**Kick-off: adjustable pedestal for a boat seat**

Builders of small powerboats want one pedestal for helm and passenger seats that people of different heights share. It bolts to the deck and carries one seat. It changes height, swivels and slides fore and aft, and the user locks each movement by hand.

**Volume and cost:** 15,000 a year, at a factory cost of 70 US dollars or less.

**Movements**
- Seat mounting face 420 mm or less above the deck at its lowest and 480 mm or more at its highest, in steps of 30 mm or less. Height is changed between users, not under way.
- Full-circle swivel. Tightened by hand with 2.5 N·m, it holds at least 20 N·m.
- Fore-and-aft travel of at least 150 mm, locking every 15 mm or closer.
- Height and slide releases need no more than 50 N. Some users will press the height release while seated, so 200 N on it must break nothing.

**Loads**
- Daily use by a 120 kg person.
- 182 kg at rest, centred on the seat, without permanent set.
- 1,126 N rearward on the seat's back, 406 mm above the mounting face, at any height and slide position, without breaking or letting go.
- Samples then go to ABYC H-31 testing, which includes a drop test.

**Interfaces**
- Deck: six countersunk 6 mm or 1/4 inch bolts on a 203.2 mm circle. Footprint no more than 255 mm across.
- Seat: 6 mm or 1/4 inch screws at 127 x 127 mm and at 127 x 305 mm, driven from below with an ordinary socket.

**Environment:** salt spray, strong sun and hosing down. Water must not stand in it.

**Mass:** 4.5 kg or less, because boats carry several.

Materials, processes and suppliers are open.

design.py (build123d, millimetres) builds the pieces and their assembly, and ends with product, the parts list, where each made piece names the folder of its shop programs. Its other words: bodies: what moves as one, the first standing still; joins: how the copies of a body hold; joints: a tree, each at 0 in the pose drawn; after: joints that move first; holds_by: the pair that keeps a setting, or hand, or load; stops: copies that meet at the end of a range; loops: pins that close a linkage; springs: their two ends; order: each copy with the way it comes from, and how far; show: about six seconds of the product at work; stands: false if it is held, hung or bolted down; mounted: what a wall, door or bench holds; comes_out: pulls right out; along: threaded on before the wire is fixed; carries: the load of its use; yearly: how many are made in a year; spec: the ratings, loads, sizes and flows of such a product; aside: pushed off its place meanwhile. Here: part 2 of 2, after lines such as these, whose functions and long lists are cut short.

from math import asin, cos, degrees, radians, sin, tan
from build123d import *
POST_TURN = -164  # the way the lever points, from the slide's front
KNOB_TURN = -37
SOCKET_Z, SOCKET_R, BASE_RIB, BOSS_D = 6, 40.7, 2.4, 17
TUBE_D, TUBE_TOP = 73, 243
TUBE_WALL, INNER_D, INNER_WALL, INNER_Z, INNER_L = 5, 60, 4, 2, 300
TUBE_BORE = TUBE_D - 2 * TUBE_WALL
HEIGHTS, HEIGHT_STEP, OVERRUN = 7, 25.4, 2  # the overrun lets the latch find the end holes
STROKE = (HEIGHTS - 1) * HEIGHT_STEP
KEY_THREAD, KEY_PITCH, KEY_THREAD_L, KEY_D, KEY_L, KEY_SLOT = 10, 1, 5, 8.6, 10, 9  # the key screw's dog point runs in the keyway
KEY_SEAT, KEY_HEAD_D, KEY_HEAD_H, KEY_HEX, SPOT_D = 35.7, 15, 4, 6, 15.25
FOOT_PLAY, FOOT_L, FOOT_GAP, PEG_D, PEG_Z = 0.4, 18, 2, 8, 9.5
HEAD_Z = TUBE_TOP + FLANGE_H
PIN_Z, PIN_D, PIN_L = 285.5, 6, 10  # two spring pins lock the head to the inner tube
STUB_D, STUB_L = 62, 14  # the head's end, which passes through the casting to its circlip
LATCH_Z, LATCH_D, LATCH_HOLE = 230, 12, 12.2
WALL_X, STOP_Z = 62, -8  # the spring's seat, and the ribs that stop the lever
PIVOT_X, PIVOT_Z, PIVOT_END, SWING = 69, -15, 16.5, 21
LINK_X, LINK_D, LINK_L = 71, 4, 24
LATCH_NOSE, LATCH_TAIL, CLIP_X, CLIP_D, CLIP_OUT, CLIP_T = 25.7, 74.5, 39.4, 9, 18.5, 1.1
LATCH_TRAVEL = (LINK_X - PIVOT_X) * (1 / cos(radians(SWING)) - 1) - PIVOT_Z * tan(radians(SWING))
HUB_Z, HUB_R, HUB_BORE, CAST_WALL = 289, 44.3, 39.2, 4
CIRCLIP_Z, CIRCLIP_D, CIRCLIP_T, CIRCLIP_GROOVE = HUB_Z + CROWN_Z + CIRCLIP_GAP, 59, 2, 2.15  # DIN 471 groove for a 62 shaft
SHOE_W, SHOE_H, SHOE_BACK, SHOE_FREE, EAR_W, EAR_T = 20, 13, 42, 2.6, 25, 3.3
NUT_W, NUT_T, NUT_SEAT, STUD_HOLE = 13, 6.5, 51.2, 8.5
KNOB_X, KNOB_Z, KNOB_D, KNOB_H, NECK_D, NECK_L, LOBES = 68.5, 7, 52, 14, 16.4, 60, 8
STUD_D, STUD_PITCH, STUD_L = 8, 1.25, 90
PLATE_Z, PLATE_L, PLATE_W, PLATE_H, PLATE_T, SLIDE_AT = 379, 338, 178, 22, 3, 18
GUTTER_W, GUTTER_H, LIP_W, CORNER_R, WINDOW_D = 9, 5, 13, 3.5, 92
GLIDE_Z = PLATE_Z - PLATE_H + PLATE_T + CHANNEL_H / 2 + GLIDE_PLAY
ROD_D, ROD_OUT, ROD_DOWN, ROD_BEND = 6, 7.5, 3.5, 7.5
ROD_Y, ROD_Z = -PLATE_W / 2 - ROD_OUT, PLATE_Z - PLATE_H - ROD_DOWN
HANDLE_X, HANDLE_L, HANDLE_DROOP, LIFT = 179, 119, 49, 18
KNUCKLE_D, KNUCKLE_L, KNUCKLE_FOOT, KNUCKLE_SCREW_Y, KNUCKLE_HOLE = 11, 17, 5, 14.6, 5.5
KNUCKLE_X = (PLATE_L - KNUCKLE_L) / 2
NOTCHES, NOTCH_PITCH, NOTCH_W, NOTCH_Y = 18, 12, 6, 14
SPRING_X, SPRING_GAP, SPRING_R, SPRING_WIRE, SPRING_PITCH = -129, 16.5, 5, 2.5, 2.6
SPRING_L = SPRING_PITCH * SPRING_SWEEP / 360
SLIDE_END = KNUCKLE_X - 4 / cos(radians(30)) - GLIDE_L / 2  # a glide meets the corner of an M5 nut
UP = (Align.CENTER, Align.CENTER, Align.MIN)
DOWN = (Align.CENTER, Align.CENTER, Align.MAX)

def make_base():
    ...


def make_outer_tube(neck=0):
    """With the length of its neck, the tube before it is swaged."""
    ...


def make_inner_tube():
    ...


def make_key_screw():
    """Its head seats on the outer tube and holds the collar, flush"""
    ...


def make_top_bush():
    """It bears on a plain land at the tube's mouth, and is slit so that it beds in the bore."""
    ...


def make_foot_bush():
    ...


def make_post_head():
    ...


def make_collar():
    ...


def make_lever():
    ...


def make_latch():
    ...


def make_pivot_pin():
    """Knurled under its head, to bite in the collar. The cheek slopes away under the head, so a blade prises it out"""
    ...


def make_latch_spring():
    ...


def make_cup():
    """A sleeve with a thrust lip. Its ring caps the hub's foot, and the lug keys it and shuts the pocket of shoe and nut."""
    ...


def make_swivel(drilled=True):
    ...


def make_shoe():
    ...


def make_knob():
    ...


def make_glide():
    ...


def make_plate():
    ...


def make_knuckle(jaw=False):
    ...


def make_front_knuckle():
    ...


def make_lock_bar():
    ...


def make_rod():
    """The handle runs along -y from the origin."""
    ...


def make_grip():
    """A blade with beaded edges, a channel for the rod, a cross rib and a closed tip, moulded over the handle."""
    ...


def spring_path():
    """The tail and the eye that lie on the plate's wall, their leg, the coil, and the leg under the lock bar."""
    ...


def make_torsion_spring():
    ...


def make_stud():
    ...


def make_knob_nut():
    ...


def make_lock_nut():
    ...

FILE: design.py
def make_cap_screw():
    with BuildPart() as screw:
        Cylinder(4.25, 5, align=UP)
        chamfer(screw.edges().sort_by(Axis.Z)[-1], 0.4)
        Cylinder(2.5, 16, align=DOWN)
        with BuildSketch(Plane.XY.offset(5)):
            RegularPolygon(2, 6, major_radius=False)
        extrude(amount=-2.75, mode=Mode.SUBTRACT)
    return screw.part


def make_dowel(d, length):
    with BuildPart() as pin:
        Cylinder(d / 2, length, align=UP)
        chamfer(pin.edges().filter_by(GeomType.CIRCLE), d / 10)
    return pin.part

def make_head_pin():
    with BuildPart() as pin:
        add(make_dowel(PIN_D, PIN_L))
        Hole(0.3 * PIN_D)
        Box(PIN_D, 0.6, PIN_L, align=(Align.MIN, Align.CENTER, Align.MIN), mode=Mode.SUBTRACT)
    return pin.part


def make_clip():
    out, mouth = CLIP_OUT / 2, 0.4 * CLIP_D
    with BuildPart() as clip:
        with BuildSketch():
            Circle(out)
            Circle(CLIP_D / 2, mode=Mode.SUBTRACT)
            Polygon((0, -mouth), (out, -mouth - 0.6), (out, mouth + 0.6), (0, mouth), align=None, mode=Mode.SUBTRACT)
        extrude(amount=CLIP_T)
    return clip.part


def make_circlip():
    bore = CIRCLIP_D / 2
    with BuildPart() as ring:
        with BuildSketch():
            with Locations((-1.4, 0)):
                Circle(bore + 4.5)
            with Locations((bore, 0)):
                RectangleRounded(14, 22, 3)
                Rectangle(20, 8, mode=Mode.SUBTRACT)
            Circle(bore, mode=Mode.SUBTRACT)
            with Locations((bore + 3, 7.5), (bore + 3, -7.5)):
                Circle(1.25, mode=Mode.SUBTRACT)
        extrude(amount=CIRCLIP_T)
    return ring.part


POST = Rot(Z=POST_TURN)
COLLAR = POST * Pos(0, 0, LATCH_Z)
HUB = Pos(0, 0, HUB_Z)
PAD = HUB * Rot(Z=KNOB_TURN)
STUD = PAD * Pos(0, 0, KNOB_Z)
ROD = Pos(SLIDE_AT, ROD_Y, ROD_Z)
HANDLE = ROD * Pos(HANDLE_X, 0, 0) * Rot(X=HANDLE_DROOP)
SPRING = ROD * Pos(SPRING_X - SPRING_L / 2, 0, 0) * Plane.YZ.location
OUTWARD = Rot(Y=90)

if __name__ == "__main__":
    assembly = Compound(children=[
        POST * make_base(),  # Base-1
        POST * Pos(0, 0, SOCKET_Z) * make_outer_tube(),  # Outer tube-1
        POST * Pos(0, 0, INNER_Z) * make_inner_tube(),  # Inner tube-1
        *[POST * Rot(Z=a) * Pos(0, 0, INNER_Z + PEG_Z) * make_foot_bush() for a in (0, 180)],  # Foot bush
        POST * Pos(0, 0, TUBE_TOP) * make_top_bush(),  # Top bush-1
        POST * Pos(0, 0, HEAD_Z) * make_post_head(),  # Post head-1
        *[POST * Rot(Z=a) * Pos(INNER_D / 2 - INNER_WALL, 0, PIN_Z) * OUTWARD * make_head_pin() for a in (0, 180)],  # Head pin
        COLLAR * make_collar(),  # Collar-1
        COLLAR * Pos(-KEY_SEAT, 0, 0) * Rot(Y=-90) * make_key_screw(),  # Key screw-1
        COLLAR * make_lever(),  # Lever-1
        COLLAR * Pos(PIVOT_X, PIVOT_END, PIVOT_Z) * Rot(X=90) * make_pivot_pin(),  # Pivot pin-1
        COLLAR * Pos(LATCH_NOSE, 0, 0) * OUTWARD * make_latch(),  # Latch-1
        COLLAR * Pos(LINK_X, LINK_L / 2, 0) * Rot(X=90) * make_dowel(LINK_D, LINK_L),  # Link pin-1
        COLLAR * Pos(CLIP_X, 0, 0) * OUTWARD * Rot(Z=180) * make_clip(),  # Clip-1
        COLLAR * Pos(CLIP_X + CLIP_T, 0, 0) * OUTWARD * make_latch_spring(),  # Latch spring-1
        HUB * make_swivel(),  # Swivel casting-1
        PAD * make_cup(),  # Swivel cup-1
        Pos(0, 0, CIRCLIP_Z) * make_circlip(),  # Circlip-1
        STUD * make_shoe(),  # Brake shoe-1
        STUD * Pos(NUT_SEAT - NUT_T, 0, 0) * OUTWARD * make_knob_nut(),  # Knob nut-1
        STUD * Pos(SHOE_BACK + STUD_L, 0, 0) * OUTWARD * make_stud(),  # Stud-1
        STUD * Pos(KNOB_X, 0, 0) * OUTWARD * make_knob(),  # Knob-1
        *[Rot(Z=a) * Pos(0, LIP_W - PLATE_W / 2, GLIDE_Z) * Rot(X=90) * make_glide() for a in (0, 180)],  # Glide
        Pos(SLIDE_AT, 0, PLATE_Z) * make_plate(),  # Slide plate-1
        ROD * Pos(KNUCKLE_X, 0, 0) * make_front_knuckle(),  # Front knuckle-1
        ROD * Pos(-KNUCKLE_X, 0, 0) * make_knuckle(),  # Rear knuckle-1
        *[ROD * Pos(x, KNUCKLE_SCREW_Y, ROD_DOWN - KNUCKLE_FOOT) * Rot(X=180) * make_cap_screw() for x in (KNUCKLE_X, -KNUCKLE_X)],  # Knuckle screw
        *[ROD * Pos(x, KNUCKLE_SCREW_Y, ROD_DOWN + PLATE_T) * make_lock_nut() for x in (KNUCKLE_X, -KNUCKLE_X)],  # Stop nut
        ROD * make_lock_bar(),  # Lock bar-1
        HANDLE * make_rod(),  # Release rod-1
        HANDLE * make_grip(),  # Grip-1
        SPRING * make_torsion_spring(),  # Torsion spring-1
    ])


def at(frame, *point):
    return list((frame * Pos(*point)).position)


def way(frame, *vector):
    return list((frame * Pos(*vector)).position - frame.position)


def made(folder, material, finish, **more):
    return {"folder": folder, "material": material, "finish": finish, **more}


def bought(name, **more):
    return {"bought": name, "material": "stainless steel 316", "finish": "stainless steel", **more}


TOP, BELOW, FORE, AFT = [0, 0, 1], [0, 0, -1], [1, 0, 0], [-1, 0, 0]
LEVER_WAY, KNOB_WAY = way(POST, 1, 0, 0), way(PAD, 1, 0, 0)

product = {
    "name": "Boat seat pedestal with swivel and slide",
    "yearly": 15000,
    "pieces": {
        "Base": made("base", "aluminium A380", "#d9dadc paint"),
        "Outer tube": made("outer_tube", "aluminium 6061-T6", "aluminium", set=True,
                           threads=[{"male": False, "d": KEY_THREAD, "pitch": KEY_PITCH, "from": [-KEY_SEAT, 0, LATCH_Z - SOCKET_Z], "to": [-TUBE_BORE / 2, 0, LATCH_Z - SOCKET_Z]}]),
        "Inner tube": made("inner_tube", "aluminium 6061-T6", "aluminium"),
        "Foot bush": made("foot_bush", "acetal (POM)", "black plastic"),
        "Top bush": made("top_bush", "acetal (POM)", "black plastic"),  # it and the cup see the sun: a UV-stabilised grade
        "Post head": made("post_head", "aluminium 6061-T6", "aluminium"),
        "Collar": made("collar", "PA6-GF30", "black plastic"),
        "Lever": made("lever", "PA6-GF30", "black plastic"),
        "Pivot pin": made("pivot_pin", "stainless steel 316", "stainless steel"),
        "Latch": made("latch", "stainless steel 316", "stainless steel"),
        "Latch spring": made("latch_spring", "stainless steel 304", "stainless steel"),
        "Swivel casting": made("swivel", "aluminium A380", "#2c2c2e paint"),
        "Swivel cup": made("cup", "acetal (POM)", "black plastic"),
        "Brake shoe": made("shoe", "aluminium 6061-T6", "aluminium"),
        "Knob": made("knob", "PA6-GF30", "black plastic"),
        "Glide": made("glide", "acetal (POM)", "black plastic"),
        "Slide plate": made("plate", "aluminium 6061-T6", "aluminium"),
        "Front knuckle": made("front_knuckle", "aluminium 6061-T6", "aluminium"),
        "Rear knuckle": made("rear_knuckle", "aluminium 6061-T6", "aluminium"),
        "Lock bar": made("lock_bar", "stainless steel 316", "stainless steel"),
        "Release rod": made("rod", "stainless steel 316", "stainless steel"),  # bright drawn, like the latch, and not annealed
        "Grip": made("grip", "PP", "black plastic"),
        "Torsion spring": made("torsion_spring", "stainless spring steel 301", "stainless steel"),
        "Key screw": made("key_screw", "stainless steel 316", "stainless steel", threads=[{"male": True, "d": KEY_THREAD, "pitch": KEY_PITCH, "from": [0, 0, 0], "to": [0, 0, -KEY_THREAD_L]}]),
        "Link pin": bought(f"ISO2338 {LINK_D}x{LINK_L}"),
        "Clip": bought(f"DIN6799 {CLIP_D}"),
        "Head pin": bought(f"ISO 8752 spring pin {PIN_D} x {PIN_L}"),
        "Circlip": bought(f"DIN 471 circlip {STUB_D} x {CIRCLIP_T}", flexible=True),
        "Knob nut": bought(f"DIN 557 square nut M{STUD_D}", threads=[{"male": False, "d": STUD_D, "pitch": STUD_PITCH, "from": [0, 0, 0], "to": [0, 0, NUT_T]}]),
        "Stud": bought(f"ISO4017 M{STUD_D}x{STUD_L}"),  # class A4-80, with a nylon locking patch
        "Knuckle screw": bought("ISO4762 M5x16"),
        "Stop nut": bought("ISO7040 M5"),
    },
    "bodies": {
        "frame": ["Base-1", "Outer tube-1", "Top bush-1", "Collar-1", "Key screw-1", "Pivot pin-1", "Latch spring-1"],
        "lever": ["Lever-1"],
        "latch": ["Latch-1", "Link pin-1", "Clip-1"],
        "post": ["Inner tube-1", "Foot bush-1", "Foot bush-2", "Post head-1", "Head pin-1", "Head pin-2", "Circlip-1"],
        "swivel": ["Swivel casting-1", "Swivel cup-1", "Brake shoe-1", "Knob nut-1", "Glide-1", "Glide-2"],  # the shoe floats by SHOE_FREE
        "knob": ["Knob-1", "Stud-1"],
        "plate": ["Slide plate-1", "Front knuckle-1", "Rear knuckle-1", "Knuckle screw-1", "Knuckle screw-2", "Stop nut-1", "Stop nut-2", "Torsion spring-1"],
        "handle": ["Release rod-1", "Lock bar-1", "Grip-1"],
    },
    "joins": [
        ["Outer tube-1", "Base-1", "press"],
        ["Outer tube-1", "Base-1", "stake"],
        ["Post head-1", "Inner tube-1", "press"],
        *[[pin, piece, "press"] for pin in ("Head pin-1", "Head pin-2") for piece in ("Post head-1", "Inner tube-1")],
        ["Circlip-1", "Post head-1", "snap"],
        ["Pivot pin-1", "Collar-1", "press"],  # on its knurl
        ["Link pin-1", "Latch-1", "press"],
        ["Knob-1", "Stud-1", "overmould"],
        ["Grip-1", "Release rod-1", "overmould"],
        ["Lock bar-1", "Release rod-1", "weld"],  # four spot welds
    ],
    "joints": [
        {"name": "lever", "type": "hinge", "on": "frame", "moves": "lever", "at": at(COLLAR, PIVOT_X, 0, PIVOT_Z), "axis": way(POST, 0, 1, 0), "range": [0, SWING]},
        {"name": "latch", "type": "slide", "on": "frame", "moves": "latch", "at": at(COLLAR, LINK_X, 0, 0), "axis": LEVER_WAY, "range": [0, LATCH_TRAVEL]},
        {"name": "height", "type": "slide", "on": "frame", "moves": "post", "at": [0, 0, TUBE_TOP], "axis": TOP, "range": [0, STROKE + OVERRUN], "after": {"lever": SWING, "latch": LATCH_TRAVEL}, "holds_by": ["Latch-1", "Inner tube-1"]},
        {"name": "swivel", "type": "hinge", "on": "post", "moves": "swivel", "at": [0, 0, HUB_Z], "axis": TOP, "after": {"knob": 360}, "holds_by": ["Brake shoe-1", "Post head-1"]},
        {"name": "knob", "type": "screw", "on": "swivel", "moves": "knob", "at": at(STUD, NUT_SEAT, 0, 0), "axis": KNOB_WAY, "pitch": STUD_PITCH, "range": [0, 360 * ((NUT_SEAT - SHOE_BACK) / STUD_PITCH + 1)], "comes_out": True},
        {"name": "slide", "type": "slide", "on": "swivel", "moves": "plate", "at": [0, 0, GLIDE_Z], "axis": FORE, "range": [-SLIDE_END - SLIDE_AT, SLIDE_END - SLIDE_AT], "after": {"handle": LIFT}, "holds_by": ["Lock bar-1", "Swivel casting-1"]},
        {"name": "handle", "type": "hinge", "on": "plate", "moves": "handle", "at": at(ROD, 0, 0, 0), "axis": AFT, "range": [0, LIFT]},
    ],
    "loops": [{"type": "slot", "between": ["lever", "latch"], "at": at(COLLAR, LINK_X, 0, 0), "axis": way(POST, 0, 1, 0), "along": TOP}],
    "stops": [
        {"joint": "lever", "at": SWING, "between": ["Lever-1", "Collar-1"]},
        {"joint": "lever", "at": 0, "between": ["Clip-1", "Collar-1"]},
        {"joint": "height", "at": 0, "between": ["Post head-1", "Top bush-1"]},
        {"joint": "height", "at": STROKE + OVERRUN, "between": ["Inner tube-1", "Key screw-1"]},
        {"joint": "slide", "at": -SLIDE_END - SLIDE_AT, "between": ["Stop nut-1", "Glide-1"]},
        {"joint": "slide", "at": SLIDE_END - SLIDE_AT, "between": ["Stop nut-2", "Glide-1"]},
        {"joint": "handle", "at": 0, "between": ["Lock bar-1", "Swivel casting-1"]},
        {"joint": "handle", "at": LIFT, "between": ["Lock bar-1", "Front knuckle-1"]},
    ],
    "springs": [
        {"copy": "Latch spring-1", "from": ["latch", at(COLLAR, CLIP_X + CLIP_T, 0, 0)], "to": ["frame", at(COLLAR, WALL_X, 0, 0)]},
        {"copy": "Torsion spring-1", "from": ["plate", at(SPRING, *spring_path()[2] @ 0)], "to": ["handle", at(SPRING, *spring_path()[4] @ 1)]},
    ],
    "order": [
        {"put": ["Base-1"]},

        {"put": ["Outer tube-1"], "from": TOP, "travel": 70},  # pressed home, then swaged from below
        {"put": ["Collar-1"], "from": TOP, "travel": 50},
        {"group": "swivel", "steps": [
            {"put": ["Swivel casting-1"]},
            {"put": ["Knob nut-1"], "from": BELOW, "travel": 25},
            {"put": ["Brake shoe-1"], "from": BELOW, "travel": 25},
            {"put": ["Swivel cup-1"], "from": BELOW, "travel": 75},
            {"group": "post", "steps": [
                {"put": ["Inner tube-1"]},
                {"put": ["Post head-1"], "from": TOP, "travel": 60},  # pressed on the bare tube, in a fixture that lines up the pin holes
                {"put": ["Head pin-1"], "from": LEVER_WAY, "travel": 20},
                {"put": ["Head pin-2"], "from": way(POST, -1, 0, 0), "travel": 20},
                {"put": ["Top bush-1"], "from": BELOW, "travel": 260},
                {"put": ["Foot bush-1"], "from": LEVER_WAY, "travel": 40},
                {"put": ["Foot bush-2"], "from": way(POST, -1, 0, 0), "travel": 40}]},
            {"put": ["@post"], "from": BELOW, "travel": 90, "aside": {"Brake shoe-1": way(PAD, SHOE_FREE, 0, 0)}},
            {"put": ["Circlip-1"], "from": TOP, "travel": 30}]},
        {"put": ["@swivel"], "from": TOP, "travel": 250},
        {"put": ["Key screw-1"], "from": way(POST, -1, 0, 0), "travel": 20},
        {"put": ["Latch spring-1"], "from": BELOW, "travel": 40},
        {"group": "lever", "steps": [
            {"put": ["Lever-1"]},
            {"put": ["Latch-1"], "from": way(POST, -1, 0, 0), "travel": 30},
            {"put": ["Link pin-1"], "from": way(POST, 0, -1, 0), "travel": 35}]},
        {"put": ["@lever"], "from": LEVER_WAY, "travel": 60},
        {"put": ["Pivot pin-1"], "from": way(POST, 0, -1, 0), "travel": 50},
        {"put": ["Clip-1"], "from": BELOW, "travel": 40},
        {"group": "knob", "steps": [{"put": ["Stud-1"]}, {"put": ["Knob-1"], "from": KNOB_WAY, "travel": 80}]},  # moulded on, not pushed on
        {"put": ["@knob"], "from": KNOB_WAY, "travel": 30},
        {"put": ["Glide-1"], "from": [0, -1, 0], "travel": 15},
        {"put": ["Glide-2"], "from": [0, 1, 0], "travel": 15},
        {"put": ["Slide plate-1"], "from": FORE, "travel": 240},
        {"group": "lock", "steps": [
            {"put": ["Release rod-1"]},
            {"put": ["Grip-1"], "from": way(HANDLE, 0, -1, 0), "travel": 100},  # moulded on the bare rod, not pushed on
            {"put": ["Front knuckle-1"], "from": AFT, "travel": 350},
            {"group": "bar", "steps": [{"put": ["Lock bar-1"]}, {"put": ["Torsion spring-1"], "from": [0, -0.7, 0.7], "travel": 30}]},
            {"put": ["@bar"], "from": AFT, "travel": 340},
            {"put": ["Rear knuckle-1"], "from": AFT, "travel": 25}]},
        {"put": ["@lock"], "from": BELOW, "travel": 20},
        {"put": ["Stop nut-1"], "from": FORE, "travel": 20},
        {"put": ["Stop nut-2"], "from": AFT, "travel": 20},
        {"put": ["Knuckle screw-1", "Knuckle screw-2"], "from": BELOW, "travel": 25},
    ],
    "show": [
        {"move": {"lever": SWING}, "seconds": 0.4},
        {"move": {"height": 5 * HEIGHT_STEP}, "seconds": 1.2},
        {"move": {"lever": 0}, "seconds": 0.3},
        {"move": {"handle": LIFT}, "seconds": 0.4},
        {"move": {"slide": -8 * NOTCH_PITCH}, "seconds": 1},
        {"move": {"handle": 0}, "seconds": 0.3},
        {"move": {"knob": 360}, "seconds": 0.6},
        {"move": {"swivel": 120}, "seconds": 1.3},
        {"move": {"knob": 0}, "seconds": 0.6},
    ],
    "spec": {"size": [None, None, PLATE_Z], "mates": [["Base-1", "PCD 203.2"]],
             "loads": [{"on": "Slide plate-1", "newtons": 1126, "way": AFT, "at": [SLIDE_AT, 0, PLATE_Z + 406]}],  # ABYC H-31 proof load on the seat's back
             "work": [{"drive": "lever", "by": "hand", "out": "latch", "travel": 5}]},
    "carries": [{"on": ["Slide plate-1"], "newtons": 1200}],  # a 120 kg sitter
    "stands": False,
    "mounted": ["Base-1"],
}
